**Domino-laying robot: product brief**

**Who and why**
- A science-centre fitter needs one robot for a single demonstration area. Visitors watch it follow a line and leave a row of standing dominoes, which they then topple.
- Volume: 1 a year.

**What it must do**
- Drive on wheels along black tape, 15 mm wide, on a smooth light floor, with gentle bends.
- Stand wooden dominoes of 46 × 22 × 7 mm and 5 g upright along the tape, 20 to a filling.
- Spacing settable from 25 to 40 mm.
- Lay all 20 within 60 s.
- At least 9 rows in 10 stand complete.

**Limits**
- Goes into a case of 320 × 290 × 300 mm (length, width, height) with its moving parts in any position.
- At most 2 kg, filled.
- Runs from the site's 12 V bench supply through two loose leads; rated at 15 W while laying.
- Indoors, dry, 15 to 30 °C.

**Use and safety**
- A start button, and lights that show its state.
- One switch on the robot stops all motion.
- Swapped supply leads do no harm.
- Refilled by hand without tools.
- Two closed compartments of at least 120 ml each, for small tools and spares.

**Service**
- The site's staff clear a jam within 5 minutes with hand tools.
- Any piece made for the robot can be made again singly, from its file.

**Maker**
- A small prototype workshop with machining, sheet-metal work, welding, woodworking, laser cutting, 3D printing and an electronics bench. Outside suppliers cover castings, mouldings, gears, circuit boards and catalogue parts.

The designer's answer:

Positions are in millimetres: x forward from the base plate's rear edge, y to the left, z up from the floor.

**1. What the brief comes down to**
- Twenty dominoes weigh 20 × 0.005 × 9.81 = 0.98 N, so the load is small. The hard part is standing each one up.
- 60 s for 20 leaves 3 s each. I plan 0.8 s to drive, 0.8 s to push and 0.6 s to settle: 2.2 s, or 44 s a row.
- The robot must leave the row behind it, so dominoes come out at the rear.

**2. Storing twenty**
- Stacked on end they would be 20 × 46 = 920 high. Side by side and upright they take 140 of length, but need a sprung follower and a release.
- Laid flat they are 140 high and gravity feeds them. I take the flat stack.
- The tower's bore is 48 × 24, 1 clear on each side. Its floor is at z 121 and its open top at 261, where it is refilled by hand.
- The outlet is 9 high. One 7 mm domino passes and the next is held back.

**3. Turning a flat domino upright**
- A gripper would place it gently, but needs at least two more actuators. A curved slide needs none, or one with the gate that the check below asks for, so I take the slide and accept a less certain landing.
- The slide is level for about 15, falls at 50° and bends over a radius of 40 into a nose that leans 5° past upright.
- A lip opposite the nose leaves a throat of 7.8. It guides the domino until just before landing.
- The lip's underside is at z 48.5, 2.5 over a standing domino, because the robot must drive off over it. Plate sag and tyre squash use part of that; I estimate that 0.8 remains in the long run, give or take 0.7, so this gap must be checked on the finished robot.
- Without friction the fall would end at √(2 × 9.81 × 0.10) = 1.4 m/s. The bend brakes it, and a felt pad just ahead of the landing place takes the rebound.

**4. Driving off without touching the row**
- The housing's sides reach back to x -2, and a domino may stand as far forward as the felt's face at x 13. The first 15 of each spacing are therefore driven straight. At 25 spacing, 10 remain for steering.
- The wheel axis is at x 49, close to the exit, so that steering swings the exit little.

**5. Wheels**
- Geared DC motors are lighter but need encoders to hold a spacing. Steppers count it: π × 62 / 200 = 0.97 a full step, 0.06 in sixteenths.
- Reaching 40 in 0.8 s takes 0.25 m/s². At 1.5 kg that is 0.4 N; I allow 1 N for rolling and trailing leads. 1.4 N × 31 mm / 2 = 0.022 N m a wheel, against 0.1 available at 0.5 A a coil. The 42 mm frame is far stronger than needed, and the two motors weigh 540 g.
- Half the weight on one wheel, 7.4 N, acts 44 from the motor's face: 0.33 N m. A motor of this size usually allows 28 N at 20, or 0.56 N m, so its own bearings carry the wheel.
- The axis is at z 31 and the motor reaches 52.2. That sets the plate's underside at 53.
- Split couplings clamp the shaft's flat and the wheel's boss. A 30 mm swivel castor carries the front, with nuts as spacers to level it.

**6. The pusher**
- Friction of 0.6 above and below the lowest domino takes 0.6 × (0.93 + 0.98) = 1.15 N. I ask for 1.5 N with the rack's own drag.
- A crank would need a connecting rod. A rack stays level with the domino and can be cut flat, like its pinion.
- A 180° micro servo turns a pinion of 24 pitch radius: π × 24 = 75 stroke. The domino's middle passes the slide's brow after about 55, and the rest pushes it on down.
- Force: 0.06 N m / 0.024 m = 2.5 N running and 7 N stalled.
- At home the rack's tail stands 30 beyond the plate. I accept that length, as the case allows it.

**7. Making one robot**
- Moulds and castings make no sense for one. Flat pieces are laser-cut from 3 mm MDF, with glued finger joints that need no jig.
- Shaped pieces are printed in PLA. Motor supports and couplings are PETG, because the steppers could reach about 50 °C if a driver were left at 1 A a coil, close to where PLA softens.
- Where a bolt ends inside a printed piece, a side slot or pocket holds its nut, so that screws don't cut into plastic.

**8. Power, boards and leads**
- A controller board, two stepper drivers and a 5 V converter sit in the box ahead of the tower. Two infrared sensors, 26 apart, straddle the tape.
- The supply is to pass a 2 A resettable fuse and a MOSFET that blocks swapped leads. Like the drivers and the converter, neither is drawn yet. The rocker switch then cuts wheels and pusher together.
- The switch's plug carries 12 V, so it is of another series than the button's and LEDs' plugs and can't be exchanged with them.
- The supply leads pass the plate through a close hole, with a cable tie above it to take their pull. The right motor's and the sensors' leads rise through slots. The left motor's lead enters by the left wall, and one sensor wire loops round the plate's edge. Leads to the lid have slack, so that it can be lifted a little to unplug them.

**Making**
- Laser-cut MDF: base plate, tower, housing, two low boxes with sliding lids and engraved rear walls, electronics box, pinion, rack.
- Printed PLA: slide, exit lip, housing holders, tower foot, lid brackets, sensor extensions, rack guides and the opposing guide.
- Printed PETG: motor supports, couplings and caps.
- Etched and soldered: driver board.
- Bought: steppers, servo, wheels, castor, sensors, controller, switch, button, LEDs, felt, plugs, fasteners.

**Assembly and service**
1. Bolt each support to its motor and then to the plate; add couplings and wheels.
2. Fit sensors and castor, and level the castor.
3. Glue the housing round the slide, slide it into the plate's notch from behind and bolt it.
4. Bolt the tower's foot under the plate. Bolt servo and guides to the loose lid.
5. Fit the electronics box, its boards and plugs. Set both drivers to 0.5 A rms a coil, which is 0.7 A at its peak, before the motors first run.
6. Lower in the tower and fit its one cross bolt. Glue on the low boxes.
7. Bolt on the lid, slide in the rack and screw on the pinion.

To clear a jam, empty the tower, bring the rack home, take out the one bolt and lift the tower off.

**Check against the brief**

| Target | Verdict |
|---|---|
| 20 dominoes a filling | Met: 20 × 7 = 140, floor to rim |
| Spacing 25 to 40 | Steps of 0.06 allow it, but the controller's program is still to be written and must let the staff set the spacing; accuracy in bends to be tested |
| Row within 60 s | Met by planned timing: 44 s without the exit gate, which may add up to 3 − 2.2 = 0.8 s a domino |
| 9 rows in 10 complete | Expected to be missed. I estimate 4 to 5 falls in 100, so 0.955²⁰ = 0.4 of rows stand. The exit needs a gate on a second micro servo, which holds each domino from behind until it stands and opens before the robot drives off. To be tested for at most 5 falls in 1000, as 0.995²⁰ = 0.9, and for the time it adds |
| Follows 15 mm tape | To be tested |
| 320 × 290 × 300 | Met: 283 × 254 × 261, rack at home |
| 2 kg filled | Met by estimate: 1.5 kg |
| 12 V, 15 W | Met by estimate, with the drivers set to 0.5 A a coil. At 1 A the windings would take 2 × 2 × 1² × 2.8 = 11 W cold, and the robot up to 1.5 A, 18 W, with warm windings and driver loss. At 0.5 A the windings take 2 × 2 × 0.5² × 2.8 = 2.8 W cold, 8.4 W less, which leaves 18 − 8.4 = 9.6 W when warm, or 13 W with the exit gate's servo stalled at 5 V and 0.6 A. Torque is 0.5 × 0.2 = 0.1 N m, still ample against 0.022. Set the supply's limit to 2 A |
| 15 to 30 °C | To be tested at 30 °C, for the motors' heat |
| Button and lights | One button and two LEDs are fitted; the same program must give each state its light |
| One stop switch | Met in the planned circuit: the rocker cuts the 12 V to both drivers and to the servo's converter. The board's tracks must follow it |
| Swapped leads | Open: the MOSFET isn't in the model yet, and must be added to the driver board |
| Refill without tools | Open top, no tools. To be tested: a dropped domino could turn on edge, as its diagonal of √(22² + 7²) = 23.1 fits the 24 bore, and √(46² + 7²) = 46.5 the 48. If it does, the tower's sides need finger slots, through which each domino is lowered flat, as a bore under 46.5 would leave too little play |
| Two compartments of 120 ml | Met: 52 × 68 × 42 = 148 ml each. The 5 mm pips and the slit in the rear walls are engraved 0.5 deep, as pips cut through would pass the smallest nuts, 4.6 across their corners |
| Jam cleared in 5 minutes | To be tested: one bolt |
| Pieces remade singly | Met for cut and printed pieces: no tooling. Missed for the driver board, whose file has no copper tracks yet. They must be drawn before the board is etched, with a socket and signal wire for the gate's servo and a 5 V converter of 2 A, as two stalled servos take 2 × 0.6 = 1.2 A and the present one gives 1 A |

**Weak spots**
- The open exit lets a domino rock back into the row. The first trial should vary the nose's lean, the throat and the felt's distance.
- About 20 N on the rocker would lift the right wheel, by estimate. Its switching force must be measured, and the rocker moved inwards if that comes close.
- The rack's tail is exposed at home. It needs a guard, for which the case leaves 320 − 283 = 37.
- One servo nut may leave little room for a spanner.

**Rows that fall before visitors topple them**

The model that follows still has the open exit and the board without tracks, drivers, converter, fuse or MOSFET. Both hold up its release. The gate's shape, its servo's seat and a path that clears the standing domino have still to be worked out.

design.py (build123d, millimetres) builds the pieces and their assembly, and ends with product, the parts list, where each made piece names the folder of its shop programs. Its other words: bodies: what moves as one, the first standing still; joins: how the copies of a body hold; joints: a tree, each at 0 in the pose drawn; loose: taken away before the rest moves; stops: copies that meet at the end of a range; couples: gears, screws, belts and cables; rolls: how it runs on the floor; cables: drawn only; order: each copy with the way it comes from, and how far; show: about six seconds of the product at work; along: threaded on before the wire is fixed; beside: lies by the product; carries: the load of its use; yearly: how many are made in a year; spec: the ratings, loads, sizes and flows of such a product; drives: what moves each axis; tools: tool points with their payload. Part 1 of 2:

FILE: design.py
"""Line-following robot that stands dominoes in a row: laser-cut MDF, printed plastic and bought drives.

x points forward, y to the left, z up; the origin is on the floor under the base plate's rear edge.
"""
from math import acos, cos, pi, radians, sin, tan

from build123d import *


# ---------------------------------------------------------------- stock and fits
T = 3  # MDF sheet
PLAY = 0.1  # glue line in fingers and tenons
SLIDING = 0.2  # each side of what slides
CLEAR = 0.3  # each side, where the thicknesses of sheets add up
LEAD_IN = 0.4
M2_HOLE, M3_HOLE, M4_HOLE = 2.2, 3.4, 4.5
NUT = {2: (4, 1.6), 3: (5.5, 2.4), 4: (7, 3.2)}  # ISO 4032: across flats, height
PAN_HEAD = {2: (4, 1.6), 3: (5.6, 2.4), 4: (8, 3.1)}  # ISO 7045: diameter, height
POCKET_AF, POCKET_DEPTH, SLOT_END = 5.6, 2.5, 3.3  # takes an ISO 4032 M3 nut; a slot for it ends this far past the bolt

# ---------------------------------------------------------------- dominoes
DOMINO_L, DOMINO_W, DOMINO_T = 46, 22, 7
CAPACITY = 20
SPACING = 28
LAID = [("Blue", -3, 0, 0), ("Yellow", -31, 7, -12), ("Black", -58, 19, -15), ("Red", -82, 26, -15), ("Yellow", -110, 32, -12), ("Black", -138, 40, -12),
        ("White", -167, 46, -8), ("White", -198, 51, -5), ("Blue", -235, 49, 20), ("Yellow", -276, 45, 5), ("Red", -310, 37, 8), ("White", -349, 27, 12)]  # colour, x, y, turn
STACKED = ["Red", "Blue", "White", "Black", "Yellow", "Red", "Blue", "Black"]  # the rest of one filling
DOMINO_COLOURS = {"White": "white", "Red": "#c81428", "Yellow": "#e6d820", "Blue": "#1e4696", "Black": "black"}

# ---------------------------------------------------------------- base plate
PLATE_L, PLATE_W, PLATE_TOP = 250, 180, 56
PLATE_Z = PLATE_TOP - T
SIDE_Y = PLATE_W / 2

# ---------------------------------------------------------------- magazine tower
TOWER_X = 74
TOWER_GAP = 1  # to the slide housing and to the electronics box, between which the magazine is lowered
BORE_L, BORE_W = DOMINO_L + 2, DOMINO_W + 2
TOWER_L, TOWER_W = BORE_L + 2 * T, BORE_W + 2 * T
STACK_Z, STACK_H = 121, CAPACITY * DOMINO_T
TOWER_FINGERS = 5
TOWER_MID = TOWER_X + TOWER_L / 2
TOWER_TENON, TOWER_DROP, TOWER_BOLT_L = 26, 22, 35  # through the plate; one bolt under it frees the magazine
FOOT_BOLTS, FOOT_NUT = [(TOWER_MID + i * 8, 0) for i in (-1, 1)], 3
OUTLET_H = 9  # lets one domino out and holds the next back
NOSE_ROOM, NOSE_NOTCH = 1.6, 2.5  # beside the rack's teeth and nose; the floor's notch lifts past the withdrawn rack

# ---------------------------------------------------------------- slide and its housing
HOUSING_X, HOUSING_Z, HOUSING_TOP = -2, 13, 132
HOUSING_END = TOWER_X - TOWER_GAP
HOUSING_L = HOUSING_END - HOUSING_X
HOUSING_FINGERS = 9
EXIT_H = PLATE_Z  # the rear wall's lower edge
LIP_ROOM = 2.5  # the lip passes over each domino on its tape, also once plate and tyres have settled under the robot's weight
LIP_X, LIP_Z, LIP_LAND, LIP_SET_BACK = 3.5, DOMINO_L + LIP_ROOM, 0.5, 0.5  # the lip's tip; its ramp starts behind the wall's face, so that no domino catches
SLIDE_TOP = STACK_Z - 1  # a step down, so that no domino catches
SLIDE_BROW, SLIDE_BROW_R, SLIDE_ANGLE, SLIDE_R, SLIDE_WALL, SLIDE_RIB = 49, 20, 50, 40, 4, 10
THROAT, NOSE_LEAN, NOSE_STEP = DOMINO_T + 0.8, 5, 2  # between lip and nose, which runs past the upright; under the nose the felt stands back
NOSE_X = LIP_X + THROAT / cos(radians(NOSE_LEAN)) - (EXIT_H - LIP_Z) * tan(radians(NOSE_LEAN))
FELT_L, FELT_W, FELT_T = EXIT_H - HOUSING_Z, 20, 1
FOOT_X = NOSE_X + NOSE_STEP + FELT_T
SLIDE_BOLT, SLIDE_NUT = (68, 110), 3
HOLDER_XS = (33, 66)
ANGLE_LEG, ANGLE_W, ANGLE_T, ANGLE_HOLE, ANGLE_NUT = 14.5, 14, 5, 9.5, 1.5  # holders and lid brackets
HOLDER_T, HOUSING_BOLT_L = 3, 40
HOLDER_Z = PLATE_Z - ANGLE_HOLE

# ---------------------------------------------------------------- tidying boxes
BIN_L, BIN_W, BIN_H = 58, 74, 49
BIN_Y = SIDE_Y - BIN_W / 2
BIN_FINGER, BIN_FINGERS = 10, 5
BIN_TENON, BIN_TENON_PITCH = 14, 32
BIN_SLOT_H = T + 2 * SLIDING
BIN_SLOT_Z = BIN_H - T - BIN_SLOT_H
BIN_TONGUE, TONGUE_LEAD = 62, 1.5
BIN_RUNNER = 20  # the lid's runners and the slots' closed front ends spare the thin rails over them
BIN_LID_W = BIN_W - 2 * T - 2 * CLEAR
STRIP_W = 4  # one on the lid, to pull it by
# A second strip under the lid's rear edge runs between the sides, 23 behind the front posts at the least, so the lid can't cock
BIN_TRAVEL = BIN_L - 2 * T - BIN_RUNNER
PIP_D, PIP_Y, PIP_Z, PIP_STEP = 5, 14, 23.5, (6, 10)
SLIT_W, SLIT_H = 2.2, 28
ENGRAVED = 0.5  # depth of pips and slit, which cut through would let small nuts out

# ---------------------------------------------------------------- electronics box
BOX_X, BOX_L, BOX_H = TOWER_X + TOWER_L + TOWER_GAP, 90, 49
BOX_FINGERS = 7
BOX_FLOOR_TOP = PLATE_TOP + T
LID_Z = PLATE_TOP + BOX_H
LID_TOP = LID_Z + T
FLOOR_TAB, FRONT_TABS = 24, (-55, 0, 55)
BRACKET_Y = 79
BOX_BOLTS = [(x, y) for x in (139, 207) for y in (-54, 54)]
BOX_OPENING = (8, 76, 9, 27)  # left wall: motor lead and USB plug
WIRE_NOTCH_Y, WIRE_NOTCH_W, WIRE_NOTCH_H = -27, 4, 7
REAR_SLOT_X, FRONT_SLOT_X, CABLE_SLOT_W = 138, 207.5, 7  # cable slots through floor and plate
CABLE_SLOTS = [(x - CABLE_SLOT_W / 2, x + CABLE_SLOT_W / 2, y0, y1) for x, y0, y1 in ((REAR_SLOT_X, -38.5, -24.5), (FRONT_SLOT_X, -7, 7))]
SUPPLY_HOLE = (5.2, 2.8)  # passes the two supply leads, but not the tie on them
LED_XS, LED_Y, LED_LEGS = (170, 192), -68, 4
# Button and switch lie close to the line from the left tyre to the castor: it takes 35 N and 20 N on them to lift the other wheel
BUTTON_AT, BUTTON_HOLE, BUTTON_DROP, BUTTON_TAGS = (143, 37), 12.5, 16, 5
ROCKER_AT, ROCKER_HOLE, ROCKER_DROP, ROCKER_TAGS = (144, 57), (19.2, 12.9), 17.1, 7

# ---------------------------------------------------------------- wheel drives
WHEEL_D, WHEEL_W, RIM_D, RIM_SEAT_D, RIM_BORE = 62, 26, 53, 50, 47
SPOKES, WINDOW_IN, WINDOW_OUT, SPOKE_W, WHEEL_TURN = 5, 11, 22, 9, 167
TREADS = 30
BOSS_D, BOSS_OUT, SOCKET_D, SOCKET_AF, SOCKET_DEPTH = 11.25, 4, 5.3, 3.6, 10  # TT wheel: 30 wide over its boss
AXLE_X, AXLE_Z = 49, WHEEL_D / 2
MOTOR_Y, WHEEL_Y = 70, 101  # motor's face, wheel's inner face
MOTOR_W, MOTOR_L, MOTOR_HOLES, PILOT_D = 42.3, 38, 31, 22  # NEMA 17
SHAFT_D, SHAFT_L, SHAFT_FLAT = 5, 24, 2
MOTOR_SOCKET_Z, MOTOR_SOCKET_OUT = -33, 7
SUPPORT_T, CHEEK_T, CHEEK_L, EAR_T, EAR_W, EAR_NUT = 4, 3, 30, 6.5, 70, 2.5
SUPPORT_IN, SUPPORT_DROP = 43, 23
SUPPORT_BOLT_X, SUPPORT_BOLT_ZS = 30, (-24, -35)
COUPLING_AT, COUPLING_W, COUPLING_HUB, CUP_DEPTH, PEG_L = 6, 22, 8, 10, 8
CUP_FLOOR = WHEEL_Y - BOSS_OUT - MOTOR_Y - COUPLING_AT
PEG_AF = SOCKET_AF - SLIDING
CAP_FACE, CAP_PAD = 2.8, (3, 6)  # the cap stands clear of the coupling, and bears on the shaft's flat and the wheel's boss alone
CLAMP_YS, CLAMP_Z, CLAMP_NUT, CLAMP_BOLT_L = (-6, 6), 17, -5, 20  # 250 N a bolt put 200 N on the boss, which then holds 0.7 N m and a pull of 130 N

# ---------------------------------------------------------------- castor and line sensors
CASTOR_X, CASTOR_TRAIL, ROLLER_D, ROLLER_W = 162, 12, 30, 13
CASTOR_PLATE, CASTOR_HOLES = (38, 32, 1.2), (30, 23)
CASTOR_SPACERS = 2
CASTOR_Z = PLATE_Z - CASTOR_SPACERS * NUT[4][1]
CASTOR_BOLTS = [(CASTOR_X + i * CASTOR_HOLES[0] / 2, j * CASTOR_HOLES[1] / 2) for i in (-1, 1) for j in (-1, 1)]
SENSOR_X, SENSOR_Y, SENSOR_HOLES, SENSOR_SOCKET_X, SENSOR_SOCKET_H = 237, 13, 13, -25, 9
TRIMMER_X, TRIMMER_HOLE = -15.5, 4
POST_W, POST_L, POST_NUT = 10, 38, 3
POSTS = [(SENSOR_X + i * SENSOR_HOLES / 2, j * SENSOR_Y) for j in (-1, 1) for i in (-1, 1)]
PCB_T = 1.6
SENSOR_Z = PLATE_Z - POST_L - PCB_T

# ---------------------------------------------------------------- pusher
MODULE, TEETH, PRESSURE, BACKLASH = 2, 24, 20, 0.3
PITCH, PITCH_R = pi * MODULE, MODULE * TEETH / 2
SERVO_X, SERVO_Y = 156, -24
SERVO_L, SERVO_W, SERVO_DROP, SERVO_OFFSET = 22.5, 12, 16, -5.3  # SG90 case
SERVO_PLAY, SERVO_ASIDE, LEAD_NOTCH = 0.15, 5, (2, 2.8)  # it goes in beside its place, where a notch passes its lead clear of the bolt hole
SERVO_HOLES, SERVO_EAR_T, SPLINE_D, SPLINE_TOP = 28, 2.5, 4.8, 14
SERVO_BOLTS = [(SERVO_X + SERVO_OFFSET + i * SERVO_HOLES / 2, SERVO_Y) for i in (-1, 1)]
HORN_TOP, HORN_T, HORN_HUB, HORN_HOLES = 15, 1.4, 7, 24
RACK_Z = LID_TOP + HORN_TOP
RACK_Y = SERVO_Y + PITCH_R  # pitch line
RACK_X, RACK_L, RACK_BACK, RACK_NOSE = 70, 154, 10.5, 12
RACK_TIP, RACK_TAPER = 7, 24  # the back narrows to the nose
PINION_HOME, PINION_SWEEP = -135, 180
STROKE_NEEDED = 70
GUIDE_XS, GUIDE_L, GUIDE_W, GUIDE_HOLES, GUIDE_SHELF = (147, 195), 26, 12, 16, 10
PINION_ROOM = 1.5  # the shelf keeps clear of the tips of the teeth, however high the horn sits
GUIDE_Y = RACK_Y + RACK_BACK + SLIDING  # the face that the rack's back runs on
GUIDE_H = HORN_TOP + T + SLIDING
GUIDE_BOLTS = [(x + i * GUIDE_HOLES / 2, GUIDE_Y + GUIDE_W / 2) for x in GUIDE_XS for i in (-1, 1)]
KEEPER_T, KEEPER_ARM, KEEPER_LIP = 3, 14, 3

# ---------------------------------------------------------------- boards
SPACER_L = 8
BOARD_Z = BOX_FLOOR_TOP + SPACER_L
BOARD_TOP = BOARD_Z + PCB_T
BOARD_X, BOARD_Y, BOARD_L, BOARD_W, BOARD_HOLES, BOARD_HOLE_D = 179, -44, 66, 72, (58, 44), 3.2
UNO_X, UNO_Y, UNO_L, UNO_W = 154, 80, 68.6, 53.3
UNO_DIGITAL, UNO_POWER, HEADER_PITCH, HEADER_H, JUMPER_H = 50.8, 2.5, 2.54, 8.5, 14
UNO_POWER_PINS = ["NC", "IOREF", "RESET", "3V3", "5V", "GND", "GND 2", "VIN"]  # Arduino Uno R3 headers
UNO_PINS = {**{name: (27.94 + k * HEADER_PITCH, UNO_POWER) for k, name in enumerate(UNO_POWER_PINS)},
            **{n: ((63.5 if n < 8 else 61.98) - n * HEADER_PITCH, UNO_DIGITAL) for n in range(14)}}
JUMPERS = {"Power plug": ["5V", "GND"], "Low pin plug": [2, 3, 4, 5, 6, 7], "High pin plug": [8, 9, 10, 11, 12]}
UNO_HOLES = [(14, 2.5), (66, 7.6), (66, 35.6)]  # Arduino Uno pattern
SPACERS = [(BOARD_X + i * BOARD_HOLES[0] / 2, BOARD_Y + j * BOARD_HOLES[1] / 2) for i in (-1, 1) for j in (-1, 1)]
SPACERS += [(UNO_X + v, UNO_Y - u) for u, v in UNO_HOLES]

XH_PITCH, XH_TOP = 2.5, 9.8  # JST XH socket with its plug
SOCKETS = {  # on the driver board: middle of the pin row, its direction, pins
    "left motor": (-20.5, 13, 90, 4), "right motor": (-20.5, -13, 90, 4), "servo": (8, 14, 90, 3),
    "left sensor": (28, 8, 90, 3), "right sensor": (28, -6, 90, 3), "button": (18, 14, 90, 2), "red": (6, -20, 0, 2), "green": (16, -20, 0, 2),
    "link": (10, 31, 0, 13)}
SWITCH_SOCKET = (-15, 30)  # it carries 12 V, so it is of another series than the button's and the LEDs', and their plugs don't fit it
VH_PITCH, VH_SEAT, VH_RIM, VH_TOP = 3.96, 3.2, 9.7, 16.5  # shrouded JST VH socket: its floor, its rim, and the height with its plug
VH_PINS, VH_POST, VH_POST_TOP, VH_POST_HOLE = [(i * VH_PITCH / 2, 0) for i in (-1, 1)], 1.14, 10.9, 1.7
VH_HALF, VH_BACK, VH_FRONT, VH_PLAY = VH_PITCH / 2 + 1.95, -4.25, 2.05, 0.05  # the plug's body, about the pin row
VH_WALL, VH_CATCH, VH_CATCH_Z, VH_LATCH_W = 3.3, 0.6, 7, 3.6  # the ramp on the socket's front wall, under which the plug's latch hooks
VH_PEG, VH_PEG_HOLE = (-VH_PITCH / 2 - 1.5, 3.4), 1.45  # its peg lets it into the board one way only
TERMINAL_AT, TERMINAL_PITCH, TERMINAL_MOUTH = (-27.5, 0), 5.08, (4.5, 4)
DRIVERS_AT = [(-8, -13), (-8, 13)]  # right, left
LINK = ["5V", "GND", 12, 11, 10, 9, 8, 7, 6, 5, 4, 3, 2]  # the controller's pins, in the order of the link socket

PLUG_SIZES = sorted({pins for *_, pins in SOCKETS.values()})

# ---------------------------------------------------------------- wiring
WIRE_D, POWER_D, SUPPLY_D = 1.2, 1.4, 2.2  # 24, 22 and 18 AWG
BUNCH = WIRE_D + 0.2
UNDER, LOW, HIGH = 42, 86, 96.5  # the levels at which wires run under the plate and cross the box
RIGHT_LEAD_Y, LEFT_LEAD_X, LEFT_LEAD_Z = -35, 142, 73
SERVO_LOOP, LED_LOOPS = (170, -56), [(140, -66), (152, -78)]  # slack: the lid lifts 50 before its leads are unplugged
SWITCH_DIP, SWITCH_LEVEL = 80, 92  # under the button, then over the switch's plug
SWITCH_LOOP = [(136, 38, SWITCH_DIP, 0), (136, 6, SWITCH_LEVEL, 1), (BOARD_X + SWITCH_SOCKET[0], 6, SWITCH_LEVEL, 1)]
BUTTON_LEAD = [(170, 5, 0), (170, -19, 1), (191, -21, 1)]  # round the link wires
WHITE_LOOP = [(160, -55, 40), (114, -82, 40), (113, -95, 48), (113, -95, 63), (117, -80, 73), (122, -55, 77), (120, -37, 71)]
CLIP_L = 44
CLIPS = [((98, -97, 34), (-7, -43, -19)), ((89, -126, 15), (-17, -32, -10))]  # red, black: jaws and the way to the lead

# ---------------------------------------------------------------- bolt places that several pieces share
BRACKETS = [(x, y, way) for x, way in ((BOX_X + T, 1), (BOX_X + BOX_L - T, -1)) for y in (-BRACKET_Y, BRACKET_Y)]
LID_BOLTS = [(x + way * ANGLE_HOLE, y) for x, y, way in BRACKETS]
HOLDER_BOLTS = [(x, j * (TOWER_W / 2 + ANGLE_HOLE)) for j in (-1, 1) for x in HOLDER_XS]
SUPPORT_BOLTS = [(AXLE_X + i * SUPPORT_BOLT_X, j * (MOTOR_Y + z)) for j in (-1, 1) for i in (-1, 1) for z in SUPPORT_BOLT_ZS]
FOOT = (Align.CENTER, Align.CENTER, Align.MIN)
HEAD = (Align.CENTER, Align.CENTER, Align.MAX)


# ================================================================ features that pieces share
def rectangle(u0, u1, v0, v1, mode=Mode.ADD):
    with Locations(((u0 + u1) / 2, (v0 + v1) / 2)):
        Rectangle(u1 - u0, v1 - v0, mode=mode)


def window(u0, u1, v0, v1):
    rectangle(u0, u1, v0, v1, Mode.SUBTRACT)


def holes(points, d):
    with Locations(*points):
        Circle(d / 2, mode=Mode.SUBTRACT)


def block(x0, x1, y0, y1, z0, z1, mode=Mode.ADD):
    with Locations(((x0 + x1) / 2, (y0 + y1) / 2, z0)):
        Box(x1 - x0, y1 - y0, z1 - z0, align=FOOT, mode=mode)


def rod(d, z0, z1, at=(0, 0), mode=Mode.ADD):
    with Locations((*at, z0)):
        Cylinder(d / 2, z1 - z0, align=FOOT, mode=mode)


def bore(d, z0, z1, at=(0, 0)):
    rod(d, z0, z1, at, Mode.SUBTRACT)


def gaps(start, length, count, first):
    """Every second finger of a joint, from the first (0) or the second (1), with room for the mating finger."""
    step = length / count
    return [(start + k * step - PLAY / 2, start + (k + 1) * step + PLAY / 2) for k in range(first, count, 2)]


def notch_edges(left, right, spans):
    """Finger gaps, one sheet deep, in both upright edges of a panel."""
    for v0, v1 in spans:
        window(left, left + T, v0, v1)
        window(right - T, right, v0, v1)


# ================================================================ laser-cut panels
def make_base_plate():
    with BuildPart() as plate:
        with BuildSketch():
            rectangle(0, PLATE_L, -SIDE_Y, SIDE_Y)
            window(0, HOUSING_END + CLEAR, -TOWER_W / 2 - CLEAR, TOWER_W / 2 + CLEAR)  # the slide housing passes here
            with Locations((TOWER_MID, 0)), GridLocations(0, TOWER_W - T, 1, 2):
                Rectangle(TOWER_TENON + 2 * SLIDING, T + 2 * SLIDING, mode=Mode.SUBTRACT)
            with Locations((BIN_L - T / 2, -BIN_Y), (BIN_L - T / 2, BIN_Y)), GridLocations(0, BIN_TENON_PITCH, 1, 2):
                Rectangle(T + SLIDING, BIN_TENON + SLIDING, mode=Mode.SUBTRACT)
            for slot in CABLE_SLOTS:
                window(*slot)
            with Locations((REAR_SLOT_X, BOARD_Y)):
                SlotOverall(*SUPPLY_HOLE, rotation=90, mode=Mode.SUBTRACT)
            holes(HOLDER_BOLTS + FOOT_BOLTS + SUPPORT_BOLTS + BOX_BOLTS + POSTS, M3_HOLE)
            holes([(SENSOR_X + TRIMMER_X, j * SENSOR_Y) for j in (-1, 1)], TRIMMER_HOLE)  # a screwdriver sets each sensor over the tape
            holes(CASTOR_BOLTS, M4_HOLE)
            holes(SPACERS, PAN_HEAD[3][0] + 1)  # room for the screw heads under the box's floor
        extrude(amount=T)
    return plate.part


def make_tower_side():
    floor = STACK_Z - PLATE_TOP
    with BuildPart() as side:
        with BuildSketch() as outline:
            rectangle(-TOWER_L / 2, TOWER_L / 2, 0, floor + STACK_H)
            rectangle(-TOWER_TENON / 2, TOWER_TENON / 2, -TOWER_DROP, 0)
            chamfer([v for v in outline.vertices() if v.Y < -T or (v.Y < T and abs(v.X) > TOWER_TENON / 2 + T)], 1)  # lead-ins of tenon and shoulders
            holes([(0, HOLDER_Z - PLATE_TOP)], M3_HOLE)
            notch_edges(-TOWER_L / 2, TOWER_L / 2, gaps(floor, STACK_H, TOWER_FINGERS, 1))
            notch_edges(-TOWER_L / 2, TOWER_L / 2, [(floor - T, floor + PLAY)])  # ears of the floor
        extrude(amount=T)
    return side.part


def make_tower_rear():
    with BuildPart() as wall:
        with BuildSketch():
            rectangle(-TOWER_W / 2, TOWER_W / 2, OUTLET_H, STACK_H)
            notch_edges(-TOWER_W / 2, TOWER_W / 2, gaps(0, STACK_H, TOWER_FINGERS, 0))
        extrude(amount=T)
    return wall.part


def make_tower_front():
    with BuildPart() as wall:
        with BuildSketch():
            rectangle(-TOWER_W / 2, TOWER_W / 2, 0, STACK_H)
            notch_edges(-TOWER_W / 2, TOWER_W / 2, gaps(0, STACK_H, TOWER_FINGERS, 0))
            # The window passes the rack clear of its teeth and is too low for a domino
            window(RACK_Y - MODULE - NOSE_ROOM, TOWER_W / 2, 0, RACK_Z + T + 3 * CLEAR - STACK_Z)
        extrude(amount=T)
    return wall.part


def make_tower_floor():
    with BuildPart() as floor:
        with BuildSketch():
            Rectangle(TOWER_L, TOWER_W)
            with GridLocations(0, TOWER_W - T, 1, 2):
                Rectangle(BORE_L, T, mode=Mode.SUBTRACT)
            window(TOWER_L / 2 - NOSE_NOTCH, TOWER_L / 2, RACK_Y - MODULE - NOSE_ROOM, RACK_Y + RACK_TIP + NOSE_ROOM)
        extrude(amount=T)
    return floor.part


def lip_section():
    """x from the housing's rear face, y up from the lip's underside."""
    tip, high = LIP_X - HOUSING_X, EXIT_H - LIP_Z
    with BuildSketch() as section:
        Polygon((0, 0), (tip, 0), (tip, LIP_LAND), (T - LIP_SET_BACK, high), (0, high), align=None)
    return section.sketch


def make_housing_side():
    height, seat = HOUSING_TOP - HOUSING_Z, offset(lip_section(), PLAY / 2, kind=Kind.INTERSECTION)
    with BuildPart() as side:
        with BuildSketch():
            rectangle(0, HOUSING_L, 0, height)
            for u0, u1 in gaps(0, HOUSING_L, HOUSING_FINGERS, 0):
                window(u0, u1, height - T, height)
            for v0, v1 in gaps(EXIT_H - HOUSING_Z, HOUSING_TOP - T - EXIT_H, HOUSING_FINGERS, 0):
                window(0, T, v0, v1)
            with Locations((0, LIP_Z - HOUSING_Z)):
                add(seat, mode=Mode.SUBTRACT)  # locates the exit lip
            bolts = [SLIDE_BOLT, *((x, HOLDER_Z) for x in HOLDER_XS)]
            holes([(x - HOUSING_X, z - HOUSING_Z) for x, z in bolts], M3_HOLE)
        extrude(amount=T)
    return side.part


def make_housing_rear():
    height = HOUSING_TOP - T - EXIT_H
    with BuildPart() as wall:
        with BuildSketch():
            rectangle(-TOWER_W / 2, TOWER_W / 2, 0, height)
            notch_edges(-TOWER_W / 2, TOWER_W / 2, gaps(0, height, HOUSING_FINGERS, 1))
        extrude(amount=T)
    return wall.part


def make_housing_top():
    with BuildPart() as top:
        with BuildSketch():
            rectangle(-TOWER_W / 2, TOWER_W / 2, 0, HOUSING_L)
            notch_edges(-TOWER_W / 2, TOWER_W / 2, gaps(0, HOUSING_L, HOUSING_FINGERS, 1))
        extrude(amount=T)
    return top.part


def make_bin_side():
    with BuildPart() as side:
        with BuildSketch():
            rectangle(0, BIN_L, 0, BIN_H)
            notch_edges(0, BIN_L, gaps(0, BIN_FINGERS * BIN_FINGER, BIN_FINGERS, 1))
            window(T, BIN_L - T, BIN_SLOT_Z, BIN_SLOT_Z + BIN_SLOT_H)  # the lid runs here
        extrude(amount=T)
    return side.part


def make_bin_rear():
    with BuildPart() as wall:
        with BuildSketch():
            rectangle(-BIN_W / 2, BIN_W / 2, 0, BIN_H)
            notch_edges(-BIN_W / 2, BIN_W / 2, gaps(0, BIN_FINGERS * BIN_FINGER, BIN_FINGERS, 0))
            window(-BIN_TONGUE / 2, BIN_TONGUE / 2, BIN_SLOT_Z, BIN_SLOT_Z + BIN_SLOT_H)
        extrude(amount=T)
        with BuildSketch():  # engraved in the outer face: one pip and three beside a slit
            with Locations((PIP_Y, PIP_Z), *((-PIP_Y - k * PIP_STEP[0], PIP_Z + k * PIP_STEP[1]) for k in (-1, 0, 1))):
                Circle(PIP_D / 2)
            with Locations((0, PIP_Z)):
                Rectangle(SLIT_W, SLIT_H)
        extrude(amount=ENGRAVED, mode=Mode.SUBTRACT)
    return wall.part


def make_bin_front():
    with BuildPart() as wall:
        with BuildSketch() as outline:
            rectangle(-BIN_W / 2, BIN_W / 2, 0, BIN_SLOT_Z)
            notch_edges(-BIN_W / 2, BIN_W / 2, gaps(0, BIN_FINGERS * BIN_FINGER, BIN_FINGERS, 0))
            with Locations((0, -T / 2)), GridLocations(BIN_TENON_PITCH, 0, 2, 1):
                Rectangle(BIN_TENON, T)
            chamfer(outline.vertices().group_by(Axis.Y)[0], LEAD_IN)
        extrude(amount=T)
    return wall.part


def make_bin_lid():
    with BuildPart() as lid:
        with BuildSketch() as outline:
            rectangle(T, BIN_L, -BIN_LID_W / 2, BIN_LID_W / 2)
            rectangle(T, T + BIN_RUNNER, -BIN_W / 2, BIN_W / 2)
            rectangle(0, T, -BIN_TONGUE / 2 + 2 * CLEAR, BIN_TONGUE / 2 - 2 * CLEAR)
            chamfer(outline.vertices().group_by(Axis.X)[0], TONGUE_LEAD)
        extrude(amount=T)
    return lid.part


def make_bin_strip():
    with BuildPart() as strip:
        with BuildSketch():
            Rectangle(STRIP_W, BIN_LID_W)
        extrude(amount=T)
    return strip.part


def box_side_outline():
    rectangle(0, BOX_L, 0, BOX_H)
    notch_edges(0, BOX_L, gaps(0, BOX_H, BOX_FINGERS, 0))


def box_end_outline(tabs):
    rectangle(-SIDE_Y, SIDE_Y, 0, BOX_H)
    notch_edges(-SIDE_Y, SIDE_Y, gaps(0, BOX_H, BOX_FINGERS, 1))
    for y in tabs:
        window(y - (FLOOR_TAB + PLAY) / 2, y + (FLOOR_TAB + PLAY) / 2, 0, T)
    holes([(y, BOX_H - ANGLE_HOLE) for y in (-BRACKET_Y, BRACKET_Y)], M3_HOLE)


def make_box_right():
    with BuildPart() as wall:
        with BuildSketch():
            box_side_outline()
        extrude(amount=T)
    return wall.part


def make_box_left():
    with BuildPart() as wall:
        with BuildSketch():
            box_side_outline()
            window(*BOX_OPENING)
        extrude(amount=T)
    return wall.part


def make_box_rear():
    with BuildPart() as wall:
        with BuildSketch():
            box_end_outline([0])
            window(WIRE_NOTCH_Y - WIRE_NOTCH_W / 2, WIRE_NOTCH_Y + WIRE_NOTCH_W / 2, 0, WIRE_NOTCH_H)
        extrude(amount=T)
    return wall.part


def make_box_front():
    with BuildPart() as wall:
        with BuildSketch():
            box_end_outline(FRONT_TABS)
        extrude(amount=T)
    return wall.part


def in_box(points):
    """Places on the plate, measured from the electronics box's rear face."""
    return [(x - BOX_X, y) for x, y in points]


def make_box_floor():
    with BuildPart() as floor:
        with BuildSketch():
            rectangle(T, BOX_L - T, -SIDE_Y + T, SIDE_Y - T)
            with Locations((T / 2, 0), *((BOX_L - T / 2, y) for y in FRONT_TABS)):
                Rectangle(T, FLOOR_TAB)
            for x0, x1, y0, y1 in CABLE_SLOTS:
                window(x0 - BOX_X, x1 - BOX_X, y0, y1)
            with Locations(*in_box([(REAR_SLOT_X, BOARD_Y)])):
                SlotOverall(*SUPPLY_HOLE, rotation=90, mode=Mode.SUBTRACT)
            holes(in_box(BOX_BOLTS + SPACERS), M3_HOLE)
            holes(in_box(CASTOR_BOLTS), PAN_HEAD[4][0] + 1)
        extrude(amount=T)
    return floor.part


def make_box_lid():
    with BuildPart() as lid:
        with BuildSketch():
            rectangle(0, BOX_L, -SIDE_Y, SIDE_Y)
            middle, long, wide = SERVO_X + SERVO_OFFSET - BOX_X, SERVO_L / 2 + SERVO_PLAY, SERVO_W / 2 + SERVO_PLAY
            window(middle - long, middle + long, SERVO_Y - wide, SERVO_Y + wide + SERVO_ASIDE)
            window(middle, middle + long + LEAD_NOTCH[0], SERVO_Y + LEAD_NOTCH[1], SERVO_Y + wide + SERVO_ASIDE)
            with Locations(*in_box([ROCKER_AT])):
                Rectangle(*ROCKER_HOLE, mode=Mode.SUBTRACT)
            holes(in_box([BUTTON_AT]), BUTTON_HOLE)
            holes(in_box(SERVO_BOLTS), M2_HOLE)
            holes(in_box(LID_BOLTS + GUIDE_BOLTS + [(x, LED_Y) for x in LED_XS]), M3_HOLE)
        extrude(amount=T)
    return lid.part


def make_pinion():
    base, root, tip = PITCH_R * cos(radians(PRESSURE)), PITCH_R - 1.25 * MODULE, PITCH_R + MODULE

    def flank(r, side):
        """The point of the involute at radius r, on a tooth that points along x."""
        involute = lambda a: tan(a) - a
        half = (PITCH - BACKLASH) / 4 / PITCH_R + involute(radians(PRESSURE)) - involute(acos(min(base / r, 1)))
        return r * cos(half), side * r * sin(half)

    with BuildSketch() as tooth:
        with BuildLine():
            for side in (-1, 1):
                Polyline((0, 0), flank(base, side))
                ThreePointArc(flank(base, side), flank(PITCH_R, side), flank(tip, side))
            ThreePointArc(flank(tip, -1), (tip, 0), flank(tip, 1))
        make_face()
    with BuildPart() as pinion:
        with BuildSketch():
            Circle(root)
            with PolarLocations(0, TEETH):
                add(tooth.sketch)
            holes([(0, 0)], HORN_HUB + SLIDING)  # centres on the horn's hub
            holes([(-HORN_HOLES / 2, 0), (HORN_HOLES / 2, 0)], M2_HOLE)
        extrude(amount=T)
    return pinion.part


def make_rack():
    """x from the nose, y from the pitch line; one gap faces the pinion's axis."""
    slope, half = tan(radians(PRESSURE)), (PITCH + BACKLASH) / 4
    first = RACK_NOSE + (SERVO_X - RACK_X - RACK_NOSE) % PITCH
    count = int((RACK_L - first - half) / PITCH) + 1
    mouth, floor = half + MODULE * slope, half - 1.25 * MODULE * slope
    with BuildPart() as rack:
        with BuildSketch() as outline:
            Polygon((0, -MODULE), (RACK_L, -MODULE), (RACK_L, RACK_BACK), (RACK_TAPER, RACK_BACK), (0, RACK_TIP), align=None)
            chamfer(outline.vertices().sort_by_distance((0, -MODULE, 0))[0], 1)  # lead-in to the tower's window
            with Locations(*((first + k * PITCH, 0) for k in range(count))):
                Polygon((-mouth, -MODULE), (mouth, -MODULE), (floor, 1.25 * MODULE), (-floor, 1.25 * MODULE), align=None, mode=Mode.SUBTRACT)
        extrude(amount=T)
    return rack.part


# ================================================================ printed pieces
def make_exit_lip():
    """Lies under the housing's rear wall, and guides the domino's back until just before it lands."""
    section = lip_section()
    with BuildPart() as lip:
        extrude(section, TOWER_W)
    return lip.part


def make_slide():
    """The domino stays level until it has left the stack, tips over the brow and is braked in the bend.

    Lip and nose turn its head forward, so that it lands on its front edge, 2 deg off upright, where the felt takes the rebound.
    """
    slope, lean, bolt = tan(radians(SLIDE_ANGLE)), tan(radians(NOSE_LEAN)), SLIDE_BOLT
    rise = (NOSE_X - SLIDE_BROW + (SLIDE_TOP - EXIT_H) / slope) / (1 / slope + lean)
    brow, bend = (SLIDE_BROW, SLIDE_TOP), (NOSE_X - rise * lean, EXIT_H + rise)
    with BuildSketch() as outline:
        Polygon((FOOT_X, HOUSING_Z), (HOUSING_END, HOUSING_Z), (HOUSING_END, SLIDE_TOP), brow, bend, (NOSE_X, EXIT_H), (FOOT_X, EXIT_H), align=None)
        fillet(outline.vertices().sort_by_distance((*bend, 0))[0], SLIDE_R)
        fillet(outline.vertices().sort_by_distance((*brow, 0))[0], SLIDE_BROW_R)
    with BuildPart() as slide:
        extrude(outline.sketch, BORE_W)
        with BuildSketch():
            add(outline.sketch)
            offset(amount=-SLIDE_WALL)
            window(0, HOUSING_END, HOLDER_Z - SLIDE_RIB / 2, HOLDER_Z + SLIDE_RIB / 2)
            window(0, HOUSING_END, bolt[1] - SLIDE_RIB / 2, SLIDE_TOP)
        extrude(amount=BORE_W, mode=Mode.SUBTRACT)
        bore(M3_HOLE, 0, BORE_W, bolt)
        for z in (SLIDE_NUT, BORE_W - SLIDE_NUT - POCKET_DEPTH):  # the nuts go in from the front
            block(bolt[0] - SLOT_END, HOUSING_END, bolt[1] - POCKET_AF / 2, bolt[1] + POCKET_AF / 2, z, z + POCKET_DEPTH, Mode.SUBTRACT)
            with Locations((*bolt, z + POCKET_DEPTH)):  # two steps bridge the slot round the hole
                Box(M3_HOLE, POCKET_AF, 0.4, align=FOOT, mode=Mode.SUBTRACT)
                Box(M3_HOLE, M3_HOLE, 0.8, align=FOOT, mode=Mode.SUBTRACT)
        for x in HOLDER_XS:
            bore(M3_HOLE, 0, BORE_W, (x, HOLDER_Z))
    return slide.part


def nut_pocket(seat):
    """A pocket for an M3 nut, with a lead-in at its mouth."""
    with BuildSketch(seat) as pocket:
        RegularPolygon(POCKET_AF / 2, 6, major_radius=False)
    extrude(pocket.sketch, POCKET_DEPTH, mode=Mode.SUBTRACT)
    with Locations(seat):
        Cone(POCKET_AF / 2 + 1.5 * LEAD_IN, POCKET_AF / 2 - LEAD_IN, 2.5 * LEAD_IN, align=FOOT, mode=Mode.SUBTRACT)


def nut_slot(seat, reach):
    """An M3 nut slides in along the seat's x, from that far away, and can't fall or be pushed out by its bolt."""
    with Locations(seat.location * Pos(-SLOT_END, 0)):
        Box(SLOT_END + reach, POCKET_AF, POCKET_DEPTH, align=(Align.MIN, Align.CENTER, Align.MIN), mode=Mode.SUBTRACT)


def printed_angle(wall_t, wall_nut):
    """An angle whose corner lies along y: one leg under the plane z = 0, the other before the plane x = 0."""
    with BuildPart() as angle:
        with BuildSketch(Plane.XZ) as section:
            rectangle(0, ANGLE_LEG, -ANGLE_LEG, 0)
            window(wall_t, ANGLE_LEG, -ANGLE_LEG, -ANGLE_T)
            fillet(section.vertices().sort_by_distance((wall_t, -ANGLE_T, 0))[0], 1)
            chamfer(section.vertices().sort_by_distance((0, 0, 0))[0], LEAD_IN)
        extrude(amount=ANGLE_W / 2, both=True)
        seats = [Plane((ANGLE_HOLE, 0, -ANGLE_T), (1, 0, 0), (0, 0, 1)), Plane((wall_t, 0, -ANGLE_HOLE), (0, 0, 1), (-1, 0, 0))]
        for seat in seats:
            with Locations(seat):
                Cylinder(M3_HOLE / 2, ANGLE_T, align=FOOT, mode=Mode.SUBTRACT)
        nut_slot(Plane((ANGLE_HOLE, 0, -ANGLE_NUT), (1, 0, 0), (0, 0, -1)), ANGLE_LEG - ANGLE_HOLE)
        if wall_nut:
            nut_pocket(seats[1])
    return angle.part


def make_housing_holder():
    return printed_angle(HOLDER_T, wall_nut=False)


def make_lid_bracket():
    return printed_angle(ANGLE_T, wall_nut=True)


def make_tower_foot():
    """Hangs under the plate, between the tower's tenons."""
    with BuildPart() as foot:
        Box(TOWER_TENON, BORE_W, ANGLE_LEG, align=HEAD)
        chamfer(foot.faces().sort_by(Axis.Z)[-1].edges(), LEAD_IN)
        with Locations(Plane.XZ * Pos(0, -ANGLE_HOLE)):
            Cylinder(M3_HOLE / 2, BORE_W, mode=Mode.SUBTRACT)
        for x, y in FOOT_BOLTS:
            bore(M3_HOLE, -ANGLE_LEG, 0, (x - TOWER_MID, y))
            nut_slot(Plane((x - TOWER_MID, y, -FOOT_NUT), (x - TOWER_MID, 0, 0), (0, 0, -1)), TOWER_TENON / 2)
    return foot.part


def make_motor_support():
    """About the motor's axis, z = 0 on its face; the ears lie under the base plate."""
    top, half, depth = PLATE_Z - AXLE_Z, SUPPORT_IN / 2 + CHEEK_T, SUPPORT_BOLT_ZS[-1] - 5
    with BuildPart() as support:
        with BuildSketch() as face:
            rectangle(-half, half, -SUPPORT_DROP, top)
            holes([(0, 0)], PILOT_D + 2 * SLIDING)  # NEMA 17 pilot and screw square
            with GridLocations(MOTOR_HOLES, MOTOR_HOLES, 2, 2):
                Circle(M3_HOLE / 2, mode=Mode.SUBTRACT)
        extrude(amount=SUPPORT_T)
        chamfer([e for e in support.edges().filter_by(GeomType.CIRCLE) if e.radius > PILOT_D / 2], LEAD_IN)
        for way in (-1, 1):
            block(*sorted((way * SUPPORT_IN / 2, way * EAR_W / 2)), top - EAR_T, top, depth, SUPPORT_T)
            with BuildSketch(Plane.YZ.offset(way * (half - CHEEK_T / 2))):
                Polygon((-SUPPORT_DROP, 0), (top - EAR_T, -CHEEK_L), (top - EAR_T, 0), align=None)
            extrude(amount=CHEEK_T / 2, both=True)
            for z in SUPPORT_BOLT_ZS:
                under_plate = Plane((way * SUPPORT_BOLT_X, top, z), (way, 0, 0), (0, -1, 0))
                with Locations(under_plate):
                    Cylinder(M3_HOLE / 2, EAR_T, align=FOOT, mode=Mode.SUBTRACT)
                nut_slot(under_plate.offset(EAR_NUT), EAR_W / 2 - SUPPORT_BOLT_X)
    return support.part


def coupling_blank(z0):
    """The bar that coupling and cap make up together, with the seat of the wheel's boss and the two bolt holes."""
    top = CUP_FLOOR + CUP_DEPTH
    with BuildSketch(Plane.XY.offset(z0)) as section:
        Rectangle(COUPLING_W, COUPLING_W)
        chamfer(section.vertices(), 2)
    extrude(section.sketch, top - z0)
    bore(BOSS_D, CUP_FLOOR, top)  # TT wheel boss
    with Locations((0, 0, top)):
        Cone(BOSS_D / 2 - LEAD_IN, BOSS_D / 2 + LEAD_IN, 2 * LEAD_IN, align=HEAD, mode=Mode.SUBTRACT)
    with Locations(*(Plane.YZ * Pos(y, CLAMP_Z) for y in CLAMP_YS)):
        Cylinder(M3_HOLE / 2, COUPLING_W, mode=Mode.SUBTRACT)


def make_coupling():
    """The hub is keyed to the shaft's flat. The wheel's boss is clamped in the half cup, which takes weight and torque; the peg only clocks it."""
    with BuildPart() as coupling:
        coupling_blank(0)
        for x, z in ((PEG_AF / 2, COUPLING_HUB), (0, CUP_FLOOR)):  # room for the cap
            block(x, COUPLING_W, -COUPLING_W, COUPLING_W, z, CUP_FLOOR + CUP_DEPTH, Mode.SUBTRACT)
        with BuildSketch(Plane.XY.offset(CUP_FLOOR)):  # TT wheel socket, with two flats
            Circle((SOCKET_D - SLIDING) / 2)
            Rectangle(PEG_AF, SOCKET_D, mode=Mode.INTERSECT)
        extrude(amount=PEG_L)
        chamfer(coupling.faces().filter_by(Plane.XY).sort_by(Axis.Z)[-2].edges(), LEAD_IN)
        with BuildSketch():  # NEMA 17 shaft with its flat; the tip stops on the floor
            Circle((SHAFT_D + SLIDING) / 2)
            window(SHAFT_FLAT + SLIDING / 2, SHAFT_D, -SHAFT_D, SHAFT_D)
        extrude(amount=SHAFT_L - COUPLING_AT, mode=Mode.SUBTRACT)
        chamfer(coupling.faces().sort_by(Axis.Z)[0].edges(), LEAD_IN)
        for y in CLAMP_YS:
            nut_slot(Plane((CLAMP_NUT, y, CLAMP_Z), (0, y, 0), (-1, 0, 0)), COUPLING_W / 2)
    return coupling.part


def make_coupling_cap():
    """Two bolts draw its pad onto the shaft's flat and its saddle onto the wheel's boss."""
    heel = COUPLING_HUB + CLEAR
    with BuildPart() as cap:
        coupling_blank(heel)
        block(-COUPLING_W, CAP_FACE, -COUPLING_W, COUPLING_W, 0, CUP_FLOOR + CUP_DEPTH, Mode.SUBTRACT)
        block(SHAFT_FLAT, CAP_FACE, -CAP_PAD[0] / 2, CAP_PAD[0] / 2, heel, heel + CAP_PAD[1])
    return cap.part


def make_sensor_extension():
    with BuildPart() as post:
        Box(POST_W, POST_W, POST_L, align=FOOT)
        chamfer(post.edges().filter_by(Axis.Z), 1)
        for z0, z1, nut in ((0, 10, POST_NUT), (POST_L - 10, POST_L, POST_L - POST_NUT - POCKET_DEPTH)):
            bore(M3_HOLE, z0, z1)
            nut_slot(Plane((0, 0, nut), (0, 1, 0), (0, 0, 1)), POST_W / 2)
    return post.part


def make_rack_guide():
    """y = 0 is the face behind the rack, which lies on the shelf."""
    shelf = HORN_TOP - SLIDING
    with BuildPart() as guide:
        with BuildSketch(Plane.YZ):
            Polygon((0, 0), (GUIDE_W, 0), (GUIDE_W, GUIDE_H), (0, GUIDE_H), (0, shelf), (-GUIDE_SHELF, shelf), (-GUIDE_SHELF, shelf - 2),
                    (0, shelf - 2 - GUIDE_SHELF), align=None)
        extrude(amount=GUIDE_L / 2, both=True)
        bore(2 * (PITCH_R + MODULE + PINION_ROOM), 0, GUIDE_H, (SERVO_X - GUIDE_XS[0], SERVO_Y - GUIDE_Y))
        for way in (-1, 1):
            bore(M3_HOLE, 0, GUIDE_H, (way * GUIDE_HOLES / 2, GUIDE_W / 2))
    return guide.part


def make_opposing_guide():
    """Lies on the front guide, holds the rack down and runs on the tips of its teeth."""
    tips = -(RACK_BACK + MODULE + 2 * SLIDING)
    x0, x1 = -GUIDE_L / 2, -GUIDE_L / 2 + KEEPER_ARM
    with BuildPart() as keeper:
        with BuildSketch():
            rectangle(-GUIDE_L / 2, GUIDE_L / 2, 0, GUIDE_W)
            rectangle(x0, x1, tips - KEEPER_LIP, 0)
            holes([(way * GUIDE_HOLES / 2, GUIDE_W / 2) for way in (-1, 1)], M3_HOLE)
        extrude(amount=KEEPER_T)
        block(x0, x1, tips - KEEPER_LIP, tips, -T - 2 * SLIDING, 0)
        chamfer([e for e in keeper.edges().filter_by(Axis.Z) if e.center().Z < 0 and abs(e.center().Y - tips) < 0.01], 1)  # the teeth run in
    return keeper.part


def make_driver_board():
    with BuildPart() as board:
        with BuildSketch():
            Rectangle(BOARD_L, BOARD_W)
            with GridLocations(*BOARD_HOLES, 2, 2):
                Circle(BOARD_HOLE_D / 2, mode=Mode.SUBTRACT)
            with Locations(SWITCH_SOCKET):
                holes(VH_PINS, VH_POST_HOLE)
                holes([VH_PEG], VH_PEG_HOLE)
        extrude(amount=PCB_T)
    return board.part


# ================================================================ bought units
def make_stepper_case():
    """NEMA 17: two end caps with their bearings, and the laminated stator between them."""
    with BuildPart() as case:
        for z0, z1, corner in ((-8, 0, 4), (10 - MOTOR_L, -8, 6), (-MOTOR_L, 10 - MOTOR_L, 4)):
            with BuildSketch(Plane.XY.offset(z0)) as section:
                Rectangle(MOTOR_W, MOTOR_W)
                chamfer(section.vertices(), corner)
            extrude(amount=z1 - z0)
        rod(PILOT_D, 0, 2)
        block(MOTOR_W / 2, MOTOR_W / 2 + MOTOR_SOCKET_OUT, -8, 8, MOTOR_SOCKET_Z - 3, MOTOR_SOCKET_Z + 3)  # JST PH socket with its plug
        bore(SHAFT_D + 0.06, -MOTOR_L, 2)
        bore(22.4, 9.8 - MOTOR_L, -7.8)
        for spot in GridLocations(MOTOR_HOLES, MOTOR_HOLES, 2, 2).local_locations:
            at = (spot.position.X, spot.position.Y)
            bore(3, -5, 0, at)
            bore(5.8, -MOTOR_L, 1 - MOTOR_L, at)
    return case.part


def make_stepper_rotor():
    with BuildPart() as rotor:
        rod(SHAFT_D, 1 - MOTOR_L, SHAFT_L)
        chamfer(rotor.edges().sort_by(Axis.Z)[-1], 0.3)
        rod(22, 10 - MOTOR_L, -8)
        block(SHAFT_FLAT, SHAFT_D, -SHAFT_D, SHAFT_D, 4, SHAFT_L, Mode.SUBTRACT)
    return rotor.part

def make_wheel_rim():
    """z = 0 is the inner face; the five-spoke disc lies just inside the outer lip."""
    r, seat, inner, w = RIM_D / 2, RIM_SEAT_D / 2, RIM_BORE / 2, WHEEL_W
    with BuildSketch() as opening:
        Circle(WINDOW_OUT)
        Circle(WINDOW_IN, mode=Mode.SUBTRACT)
        apex, half = SPOKE_W / 2 / sin(pi / SPOKES), pi / SPOKES
        Polygon((apex, 0), (apex + r * cos(half), -r * sin(half)), (apex + r * cos(half), r * sin(half)), align=None, mode=Mode.INTERSECT)
        fillet(opening.vertices().group_by(Axis.X)[0], 3.5)
        fillet([v for v in opening.vertices() if abs(Vector(v).length - WINDOW_OUT) < 0.01], 2.5)
    with BuildPart() as rim:
        with BuildSketch(Plane.XZ) as section:
            Polygon((inner, 0), (r, 0), (r, 1.5), (seat, 1.5), (seat, w - 1.5), (r, w - 1.5), (r, w), (inner, w), (inner, w - 2.5),
                    (8, w - 1.5), (7, w - 0.5), (0, w - 0.5), (0, -BOSS_OUT), (BOSS_D / 2, -BOSS_OUT), (BOSS_D / 2, w - 5), (inner, w - 6), align=None)
            fillet([v for v in section.vertices() if abs(v.Y - w) < 0.01], 0.7)
        revolve(axis=Axis.Z)
        with BuildSketch():
            with PolarLocations(0, SPOKES):
                add(opening.sketch)
        extrude(amount=w, mode=Mode.SUBTRACT)
        with BuildSketch(Plane.XY.offset(-BOSS_OUT)):
            Circle(SOCKET_D / 2)
            Rectangle(SOCKET_AF, SOCKET_D, mode=Mode.INTERSECT)
        extrude(amount=SOCKET_DEPTH, mode=Mode.SUBTRACT)
    return rim.part


def make_tyre():
    r, w = WHEEL_D / 2, WHEEL_W
    with BuildPart() as tyre:
        with BuildSketch(Plane.XZ) as section:
            rectangle(RIM_D / 2, r, 0.5, w - 0.5)
            fillet(section.vertices().group_by(Axis.X)[-1], 4)
            rectangle(RIM_SEAT_D / 2, RIM_D / 2, 1.5, w - 1.5)
            for z in (w / 2 - 4, w / 2 + 4):
                window(r - 0.8, r, z - 0.6, z + 0.6)
        revolve(axis=Axis.Z)
        with PolarLocations(r, TREADS), Locations(Pos(0, 0, 3.5) * Rot(25, 0, 0), Pos(0, 0, w - 3.5) * Rot(-25, 0, 0)):
            Box(1.8, 1.2, 9, mode=Mode.SUBTRACT)
    return tyre.part


def make_castor_plate():
    length, width, t = CASTOR_PLATE
    with BuildPart() as plate:
        with BuildSketch(Plane.XY.offset(-t)):
            RectangleRounded(length, width, 3)
            with GridLocations(*CASTOR_HOLES, 2, 2):
                Circle(M4_HOLE / 2, mode=Mode.SUBTRACT)
        extrude(amount=t)
        rod(22, -5.4, -t)  # ball race
        rod(6, -8.2, -5.4)  # king pin
        rod(10, -9.4, -8.2)
    return plate.part


def make_castor_fork():
    axle, half = ROLLER_D / 2 - CASTOR_Z, ROLLER_W / 2 + SLIDING
    with BuildPart() as fork:
        with BuildSketch(Plane.XZ) as cheek:
            Polygon((-9, -8), (-CASTOR_TRAIL - 5, axle - 5), (-CASTOR_TRAIL + 5, axle - 5), (9, -14), (9, -8), align=None)
            fillet(cheek.vertices().group_by(Axis.Y)[0], 3)
        extrude(amount=half + 1.2, both=True)
        block(-ROLLER_D, ROLLER_D, -half, half, -CASTOR_Z, -8, Mode.SUBTRACT)
        rod(25, -8.1, -5.5)
        bore(6.1, -8.1, -5.5)
        with Locations(Plane.XZ * Pos(-CASTOR_TRAIL, axle)):
            Cylinder(2, 2 * half + 4.4)
    return fork.part


def make_castor_roller():
    with BuildPart() as roller:
        Cylinder(ROLLER_D / 2, ROLLER_W)
        fillet(roller.edges().filter_by(GeomType.CIRCLE), 2.5)
        Hole(2.05)
    return roller.part


def make_servo_case():
    """About the output's axis, z = 0 under the ears."""
    x0, x1, y = SERVO_OFFSET - SERVO_L / 2, SERVO_OFFSET + SERVO_L / 2, SERVO_W / 2
    with BuildPart() as case:
        block(x0, x1, -y, y, -SERVO_DROP, 6.8)
        fillet(case.edges().filter_by(Axis.Z), 0.8)
        with BuildSketch():
            with Locations((SERVO_OFFSET, 0)):
                RectangleRounded(SERVO_HOLES + 4.4, SERVO_W, 0.8)
            holes([(x - SERVO_X, 0) for x, _ in SERVO_BOLTS], M2_HOLE)
        extrude(amount=SERVO_EAR_T)
        rod(11.4, 6.8, 10.8)  # gear dome
        rod(5.5, 6.8, 10.8, (-6, 0))
        bore(SPLINE_D + 0.1, 4, 10.8)
    return case.part


def make_servo_output():
    with BuildPart() as output:
        rod(SPLINE_D, 4.1, SPLINE_TOP)
        bore(2, SPLINE_TOP - 5, SPLINE_TOP)
    return output.part


def make_servo_horn():
    with BuildPart() as horn:
        with BuildSketch(Plane.XY.offset(HORN_TOP - HORN_T)):
            SlotOverall(HORN_HOLES + 7, 5.5)
            holes([(-HORN_HOLES / 2, 0), (HORN_HOLES / 2, 0)], M2_HOLE)  # two of its holes, opened for M2; the others are left out
        extrude(amount=HORN_T)
        rod(HORN_HUB, 11.2, HORN_TOP + 1.5)
        bore(SPLINE_D, 11.2, SPLINE_TOP)  # 21-tooth spline
        bore(M2_HOLE, SPLINE_TOP, HORN_TOP)
        bore(4.8, HORN_TOP, HORN_TOP + 1.5)
    return horn.part


def make_line_sensor():
    with BuildPart() as sensor:
        with BuildSketch():
            rectangle(-30, 11, -6, 6)
            holes([(-SENSOR_HOLES / 2, 0), (SENSOR_HOLES / 2, 0)], 3.2)
        extrude(amount=PCB_T)
        block(-2.9, 2.9, -5.1, 5.1, -6, 0)  # TCRT5000, looking down
        for y in (-2.5, 2.5):
            rod(3, -7, -6, (0, y))
        block(TRIMMER_X - 3.5, TRIMMER_X + 3.5, -3.5, 3.5, PCB_T, PCB_T + 5)  # threshold trimmer
        block(-19, -14, -2, 2, -1.5, 0)  # comparator
        block(SENSOR_SOCKET_X - 2.9, SENSOR_SOCKET_X + 2.9, -5, 5, PCB_T, PCB_T + SENSOR_SOCKET_H)  # JST XH socket with its plug
    return sensor.part


def make_controller():
    """Arduino Uno, from the corner beside its barrel jack."""
    with BuildPart() as uno:
        with BuildSketch():
            Polygon((0, 0), (66, 0), (66, 2.5), (UNO_L, 5.1), (UNO_L, 38.1), (66, 40.6), (66, 51.8), (64.5, UNO_W), (0, UNO_W), align=None)
            holes(UNO_HOLES + [(15.2, 50.8)], 3.2)
        extrude(amount=PCB_T)
        block(-6.3, 9.9, 32, 44.2, PCB_T, PCB_T + 10.9)  # USB B
        block(-1.8, 10.5, 3.2, 12.2, PCB_T, PCB_T + 10.9)  # barrel jack
        block(28, 63, 12, 21.5, PCB_T, PCB_T + 7)  # ATmega328P in its socket
        for x0, x1, y in ((17.5, 42.9, UNO_DIGITAL), (44.4, 64.8, UNO_DIGITAL), (26.7, 47, UNO_POWER), (49.5, 64.8, UNO_POWER)):
            block(x0, x1, y - 1.25, y + 1.25, PCB_T, PCB_T + HEADER_H)
        with BuildSketch(Plane.XY.offset(PCB_T + HEADER_H)), Locations(*UNO_PINS.values()):
            Circle(0.4)
        extrude(amount=-6.5, mode=Mode.SUBTRACT)
        for x in (18, 24.5):
            rod(6, PCB_T, PCB_T + 5.5, (x, 9.5))
    return uno.part


def make_plug(pins):
    """JST XHP housing, about its pin row; z = 0 is the board. Its wide side keys it in the socket."""
    half = (pins - 1) * XH_PITCH / 2
    with BuildPart() as plug:
        block(-half - 1.7, half + 1.7, -2.65, 1.6, 0.8, XH_TOP)
        block(-half - 2.4, half + 2.4, -3.2, 2.2, XH_TOP - 1, XH_TOP)
        with BuildSketch(), GridLocations(XH_PITCH, 0, pins, 1):
            Circle(0.35)
        extrude(amount=6.5, mode=Mode.SUBTRACT)
    return plug.part


def make_switch_socket():
    """JST B2P-VH-FB-B, about its pin row; z = 0 is the board. Its posts are too thick and too far apart for an XH plug."""
    with BuildPart() as shroud:
        with BuildSketch():
            rectangle(-4.9, 4.9, -5.2, 4.5)
            window(-2, 2, VH_WALL, 4.5)  # takes the latch, and so keys the plug
        extrude(amount=VH_RIM)
        block(-VH_HALF - VH_PLAY, VH_HALF + VH_PLAY, VH_BACK - VH_PLAY, VH_FRONT + VH_PLAY, VH_SEAT, VH_RIM, Mode.SUBTRACT)
        with BuildSketch(Plane.YZ):
            Polygon((VH_WALL, VH_CATCH_Z), (VH_WALL + VH_CATCH, VH_CATCH_Z), (VH_WALL + VH_CATCH, VH_CATCH_Z + 0.7), (VH_WALL, VH_RIM), align=None)
        extrude(amount=VH_LATCH_W / 2, both=True)
        with BuildSketch(Plane.XY.offset(VH_POST_TOP)), Locations(*VH_PINS):
            Rectangle(VH_POST, VH_POST)
        extrude(amount=-VH_POST_TOP - 3.7)
        rod(VH_PEG_HOLE - 0.15, -PCB_T, 0, VH_PEG)
    return shroud.part


def make_switch_plug():
    """JST VHR-2N housing, as it sits in its socket. A finger on the latch's top rocks the hook clear."""
    latch = VH_WALL + VH_CATCH + VH_PLAY
    with BuildPart() as plug:
        block(-VH_HALF, VH_HALF, VH_BACK, VH_FRONT, VH_SEAT, VH_TOP)
        chamfer(plug.faces().sort_by(Axis.Z)[0].edges(), LEAD_IN)
        with BuildSketch(Plane.YZ):
            rectangle(VH_FRONT, latch, 12, 13)  # web
            rectangle(latch, latch + 0.8, VH_CATCH_Z - 1.5, VH_TOP)
            Polygon((latch, VH_CATCH_Z - 1.5), (latch, VH_CATCH_Z - VH_PLAY), (VH_WALL + VH_PLAY, VH_CATCH_Z - VH_PLAY), align=None)  # hook
        extrude(amount=VH_LATCH_W / 2, both=True)
        with BuildSketch(), Locations(*VH_PINS):
            Rectangle(VH_POST + VH_PLAY, VH_POST + VH_PLAY)
        extrude(amount=VH_POST_TOP + 0.5, mode=Mode.SUBTRACT)
    return plug.part


def make_jumper_plug(pins):
    with BuildPart() as plug:
        Box(pins * HEADER_PITCH, HEADER_PITCH, JUMPER_H, align=FOOT)
        with GridLocations(HEADER_PITCH, 0, pins, 1):
            Cylinder(0.4, 6, align=HEAD)
    return plug.part


def make_supply_clip():
    """A crocodile clip in its boot, from the jaws to the lead."""
    with BuildPart() as clip:
        with BuildSketch(Plane.XZ):
            with BuildLine():
                boot = Spline((2.5, 0), (4.6, 0.3 * CLIP_L), (4.2, 0.6 * CLIP_L), (2.4, CLIP_L))
                Polyline(boot @ 1, (SUPPLY_D / 2, CLIP_L), (SUPPLY_D / 2, 0), boot @ 0)
            make_face()
        revolve(axis=Axis.Z)
    return clip.part


def make_felt_pad():
    with BuildPart() as pad:
        Box(FELT_L, FELT_W, FELT_T, align=FOOT)
    return pad.part
